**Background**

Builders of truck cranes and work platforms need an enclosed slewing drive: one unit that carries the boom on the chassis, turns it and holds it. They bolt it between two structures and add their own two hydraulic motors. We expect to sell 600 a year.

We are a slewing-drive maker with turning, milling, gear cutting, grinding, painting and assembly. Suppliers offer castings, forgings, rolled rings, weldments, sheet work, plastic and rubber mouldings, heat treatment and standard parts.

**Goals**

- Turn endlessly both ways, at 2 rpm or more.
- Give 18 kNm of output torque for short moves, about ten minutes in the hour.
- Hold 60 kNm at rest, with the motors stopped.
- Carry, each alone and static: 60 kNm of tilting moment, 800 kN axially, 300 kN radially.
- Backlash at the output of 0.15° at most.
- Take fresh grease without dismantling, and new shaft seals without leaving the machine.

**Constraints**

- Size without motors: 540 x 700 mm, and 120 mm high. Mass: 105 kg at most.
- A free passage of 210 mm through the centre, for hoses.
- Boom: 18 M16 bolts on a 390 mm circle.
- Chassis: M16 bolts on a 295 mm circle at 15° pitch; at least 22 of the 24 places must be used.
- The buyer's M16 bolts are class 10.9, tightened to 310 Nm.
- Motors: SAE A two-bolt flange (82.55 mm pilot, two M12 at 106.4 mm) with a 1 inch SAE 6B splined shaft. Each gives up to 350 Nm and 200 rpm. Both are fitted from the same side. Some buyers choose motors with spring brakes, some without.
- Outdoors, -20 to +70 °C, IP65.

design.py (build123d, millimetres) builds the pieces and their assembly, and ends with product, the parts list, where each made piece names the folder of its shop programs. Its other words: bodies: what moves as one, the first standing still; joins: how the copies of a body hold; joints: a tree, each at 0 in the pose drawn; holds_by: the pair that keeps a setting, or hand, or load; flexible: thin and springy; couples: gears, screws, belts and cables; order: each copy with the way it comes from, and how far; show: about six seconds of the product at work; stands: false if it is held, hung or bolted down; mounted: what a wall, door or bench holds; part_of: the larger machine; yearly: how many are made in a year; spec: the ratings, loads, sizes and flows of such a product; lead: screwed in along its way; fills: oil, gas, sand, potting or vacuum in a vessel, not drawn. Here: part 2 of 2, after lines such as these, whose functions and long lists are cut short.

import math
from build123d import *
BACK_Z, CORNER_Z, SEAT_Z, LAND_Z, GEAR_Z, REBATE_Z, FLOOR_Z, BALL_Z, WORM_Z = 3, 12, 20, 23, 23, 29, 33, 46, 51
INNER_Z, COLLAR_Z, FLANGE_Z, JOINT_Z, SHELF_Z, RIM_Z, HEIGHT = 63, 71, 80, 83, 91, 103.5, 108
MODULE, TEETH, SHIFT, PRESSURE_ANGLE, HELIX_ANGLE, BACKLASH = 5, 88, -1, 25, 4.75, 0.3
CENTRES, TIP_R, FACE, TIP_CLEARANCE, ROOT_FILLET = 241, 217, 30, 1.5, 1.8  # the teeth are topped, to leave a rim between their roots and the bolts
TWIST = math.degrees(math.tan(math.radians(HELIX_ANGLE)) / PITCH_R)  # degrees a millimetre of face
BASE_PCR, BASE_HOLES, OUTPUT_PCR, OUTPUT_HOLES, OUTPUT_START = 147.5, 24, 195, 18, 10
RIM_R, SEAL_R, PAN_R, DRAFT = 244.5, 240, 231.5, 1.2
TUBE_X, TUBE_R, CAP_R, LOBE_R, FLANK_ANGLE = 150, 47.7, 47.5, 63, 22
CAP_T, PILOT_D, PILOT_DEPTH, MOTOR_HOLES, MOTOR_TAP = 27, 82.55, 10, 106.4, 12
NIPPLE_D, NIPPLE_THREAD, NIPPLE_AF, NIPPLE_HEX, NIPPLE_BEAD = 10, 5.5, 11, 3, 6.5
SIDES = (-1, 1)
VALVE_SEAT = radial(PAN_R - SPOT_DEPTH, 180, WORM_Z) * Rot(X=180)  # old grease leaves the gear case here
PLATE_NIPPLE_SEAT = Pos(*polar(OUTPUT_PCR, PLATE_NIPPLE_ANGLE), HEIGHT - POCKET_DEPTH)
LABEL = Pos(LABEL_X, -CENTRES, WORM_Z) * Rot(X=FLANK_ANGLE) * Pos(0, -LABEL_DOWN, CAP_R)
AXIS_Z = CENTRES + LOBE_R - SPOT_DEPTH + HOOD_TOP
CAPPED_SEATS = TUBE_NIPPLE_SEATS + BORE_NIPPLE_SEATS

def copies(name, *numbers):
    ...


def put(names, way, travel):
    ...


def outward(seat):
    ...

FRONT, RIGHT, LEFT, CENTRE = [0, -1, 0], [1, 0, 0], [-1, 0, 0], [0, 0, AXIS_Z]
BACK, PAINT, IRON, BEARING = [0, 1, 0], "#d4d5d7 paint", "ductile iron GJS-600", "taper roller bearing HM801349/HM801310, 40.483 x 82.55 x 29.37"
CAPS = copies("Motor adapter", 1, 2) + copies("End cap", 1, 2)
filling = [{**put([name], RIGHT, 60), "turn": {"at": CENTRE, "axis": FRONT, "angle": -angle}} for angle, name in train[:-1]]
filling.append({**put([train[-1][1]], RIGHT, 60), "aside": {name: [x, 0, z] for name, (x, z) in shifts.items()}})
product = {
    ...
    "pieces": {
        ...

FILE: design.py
        "Relief valve": {"bought": "grease relief valve M10x1, opens at 0.2 bar", "material": "brass", "finish": "brass", "grams": 7,
                         "threads": [{"male": True, "d": NIPPLE_D, "pitch": 1, "from": [0, 0, -NIPPLE_THREAD], "to": [0, 0, 0]}]},
        "Drive pin": {"bought": "grooved pin 2 x 5, round head, steel, ISO 8746", "material": "mild steel", "finish": "zinc steel", "grams": 0.18},
    },
    "bodies": {
        "frame": ["Housing-1"],
        "output": ["Gear ring-1", "Top plate-1", *copies("Inner seal", 1, 2), "Grease nipple-9", *copies("Top plate screw", 1, 2, 3)],
        "lower worm": ["Worm-1", *copies("Bearing cone", 1, 3)],
        "upper worm": ["Worm-2", *copies("Bearing cone", 2, 4)],
    },
    # Flange sealant lies under the inner ring and the top plate and round the plug, and threadlocker on all screws; neither is drawn
    "joins": [
        ["Plug pin-1", "Inner ring-1", "press"],
        ["Outer seal-1", "Seal case-1", "overmould"],
        ["Outer seal-1", "Housing-1", "press"],
        *[[seal, "Gear ring-1", "press"] for seal in copies("Inner seal", 1, 2)],
        *[[f"Bearing cone-{n}", f"Worm-{2 - n % 2}", "press"] for n in (1, 2, 3, 4)],
        *[[f"Shaft seal-{n}", cap, "press"] for n, cap in enumerate(CAPS, 1)],
        *[[f"Spigot O-ring-{n}", cap, "press"] for n, cap in enumerate(CAPS, 1)],  # only stretched into their grooves
        *[[f"Nipple cap-{n}", f"Grease nipple-{n}", "snap"] for n in range(1, 9)],
        *[[pin, "Housing-1", "press"] for pin in copies("Drive pin", 1, 2)],
    ],
    "joints": [
        {"name": "lower input", "type": "hinge", "on": "frame", "moves": "lower worm", "at": [0, 0, AXIS_Z - CENTRES], "axis": RIGHT},
        {"name": "upper input", "type": "hinge", "on": "frame", "moves": "upper worm", "at": [0, 0, AXIS_Z + CENTRES], "axis": RIGHT},
        {"name": "slew", "type": "hinge", "on": "frame", "moves": "output", "at": [0, WORM_Z - BALL_Z, AXIS_Z], "axis": FRONT,
         "holds_by": ["Gear ring-1", "Worm-1"]},  # the worms lock at rest from a friction of 0.08; on a crane or platform both motors must have spring brakes of 160 Nm
    ],
    "couples": [
        {"follows": "slew", "drive": "lower input", "ratio": -1 / TEETH, "between": ["Gear ring-1", "Worm-1"]},
        {"follows": "upper input", "drive": "slew", "ratio": TEETH, "between": ["Worm-2", "Gear ring-1"]},
    ],
    "order": [
        put(["Housing-1"], FRONT, 120),
        put(copies("Worm", 1, 2), RIGHT, 340),
        *[put([f"Bearing cone-{n}", f"Bearing cup-{n}"], RIGHT if n < 3 else LEFT, 85) for n in (1, 2, 3, 4)],
        put(copies("Shim", 1, 2), LEFT, 55),
        *[step for n, cap in enumerate(CAPS, 1) for way, back in [(RIGHT, LEFT) if n < 3 else (LEFT, RIGHT)] for step in (
            {"group": f"cap {n}", "steps": [{"put": [cap]}, put([f"Shaft seal-{n}"], back, 40), put([f"Spigot O-ring-{n}"], back, 25)]},
            put([f"@cap {n}"], way, 55),
            put(copies("Cap screw", *range(4 * n - 3, 4 * n + 1)), way, 55))],
        {"group": "slewing bearing", "steps": [
            {"put": ["Gear ring-1"]},
            put(["Inner ring-1"], FRONT, 70),
            *filling,
            put(["Filling plug-1"], RIGHT, 45),
            put(["Plug pin-1"], FRONT, 50),
            put(["Inner seal-1"], FRONT, 25),
            put(["Inner seal-2"], BACK, 20)]},
        {**put(["@slewing bearing"], FRONT, 100), "lead": 360 / TWIST, "at": CENTRE},  # it sinks between the worms along its own teeth
        put(copies("Inner ring screw", 1, 2, 3, 4), FRONT, 70),
        put(copies("Cover gasket", 1, 2), LEFT, 15),
        put(copies("End cover", 1, 2), LEFT, 15),
        put(copies("Cover screw", *range(1, 9)), LEFT, 25),
        {"group": "cased seal", "steps": [{"put": ["Seal case-1"]}, put(["Outer seal-1"], FRONT, 15), put(["Garter spring-1"], BACK, 15)]},  # the rubber is moulded on
        put(["@cased seal"], FRONT, 25),
        put(["Top plate-1"], FRONT, 50),
        put(copies("Top plate screw", 1, 2, 3), FRONT, 60),
        put(["Relief valve-1"], outward(VALVE_SEAT), 25),
        *[put([f"Grease nipple-{n}"], outward(seat), 25) for n, seat in enumerate(CAPPED_SEATS + [PLATE_NIPPLE_SEAT], 1)],
        *[put([f"Nipple cap-{n}"], outward(seat), 15) for n, seat in enumerate(CAPPED_SEATS, 1)],
        put(["Nameplate-1"], outward(LABEL), 20),
        put(copies("Drive pin", 1, 2), outward(LABEL), 20),
    ],
    "fills": [{"in": "Housing-1", "of": "grease NLGI 2 EP", "litres": 0.2}],
    "spec": {
        "size": [2 * RIM_R, HEIGHT, 2 * AXIS_Z], "grams": 92000, "ip": 65,
        "mates": [*[[f"Motor adapter-{n}", "SAE A mount", [TUBE_X + CAP_T, 0, AXIS_Z + side * CENTRES], RIGHT] for n, side in enumerate(SIDES, 1)],
                  ["Top plate-1", f"PCD {2 * OUTPUT_PCR}"], ["Housing-1", f"PCD {2 * BASE_PCR:g}"]],
        "work": [{"drive": "lower input", "by": "motor", "out": "slew", "travel": 360 / TEETH, "newtons": 10e6, "rated": 350e3}],
        "loads": [{"joint": "slew", "newton_metres": 85000}, {"on": "Top plate-1", "newtons": 950e3, "way": BACK, "at": [0, WORM_Z - HEIGHT, AXIS_Z]}],
    },
    "show": [{"move": {"lower input": -90 * TEETH}, "seconds": 4, "steady": True}, {"move": {"lower input": -45 * TEETH}, "seconds": 2, "steady": True}],
}
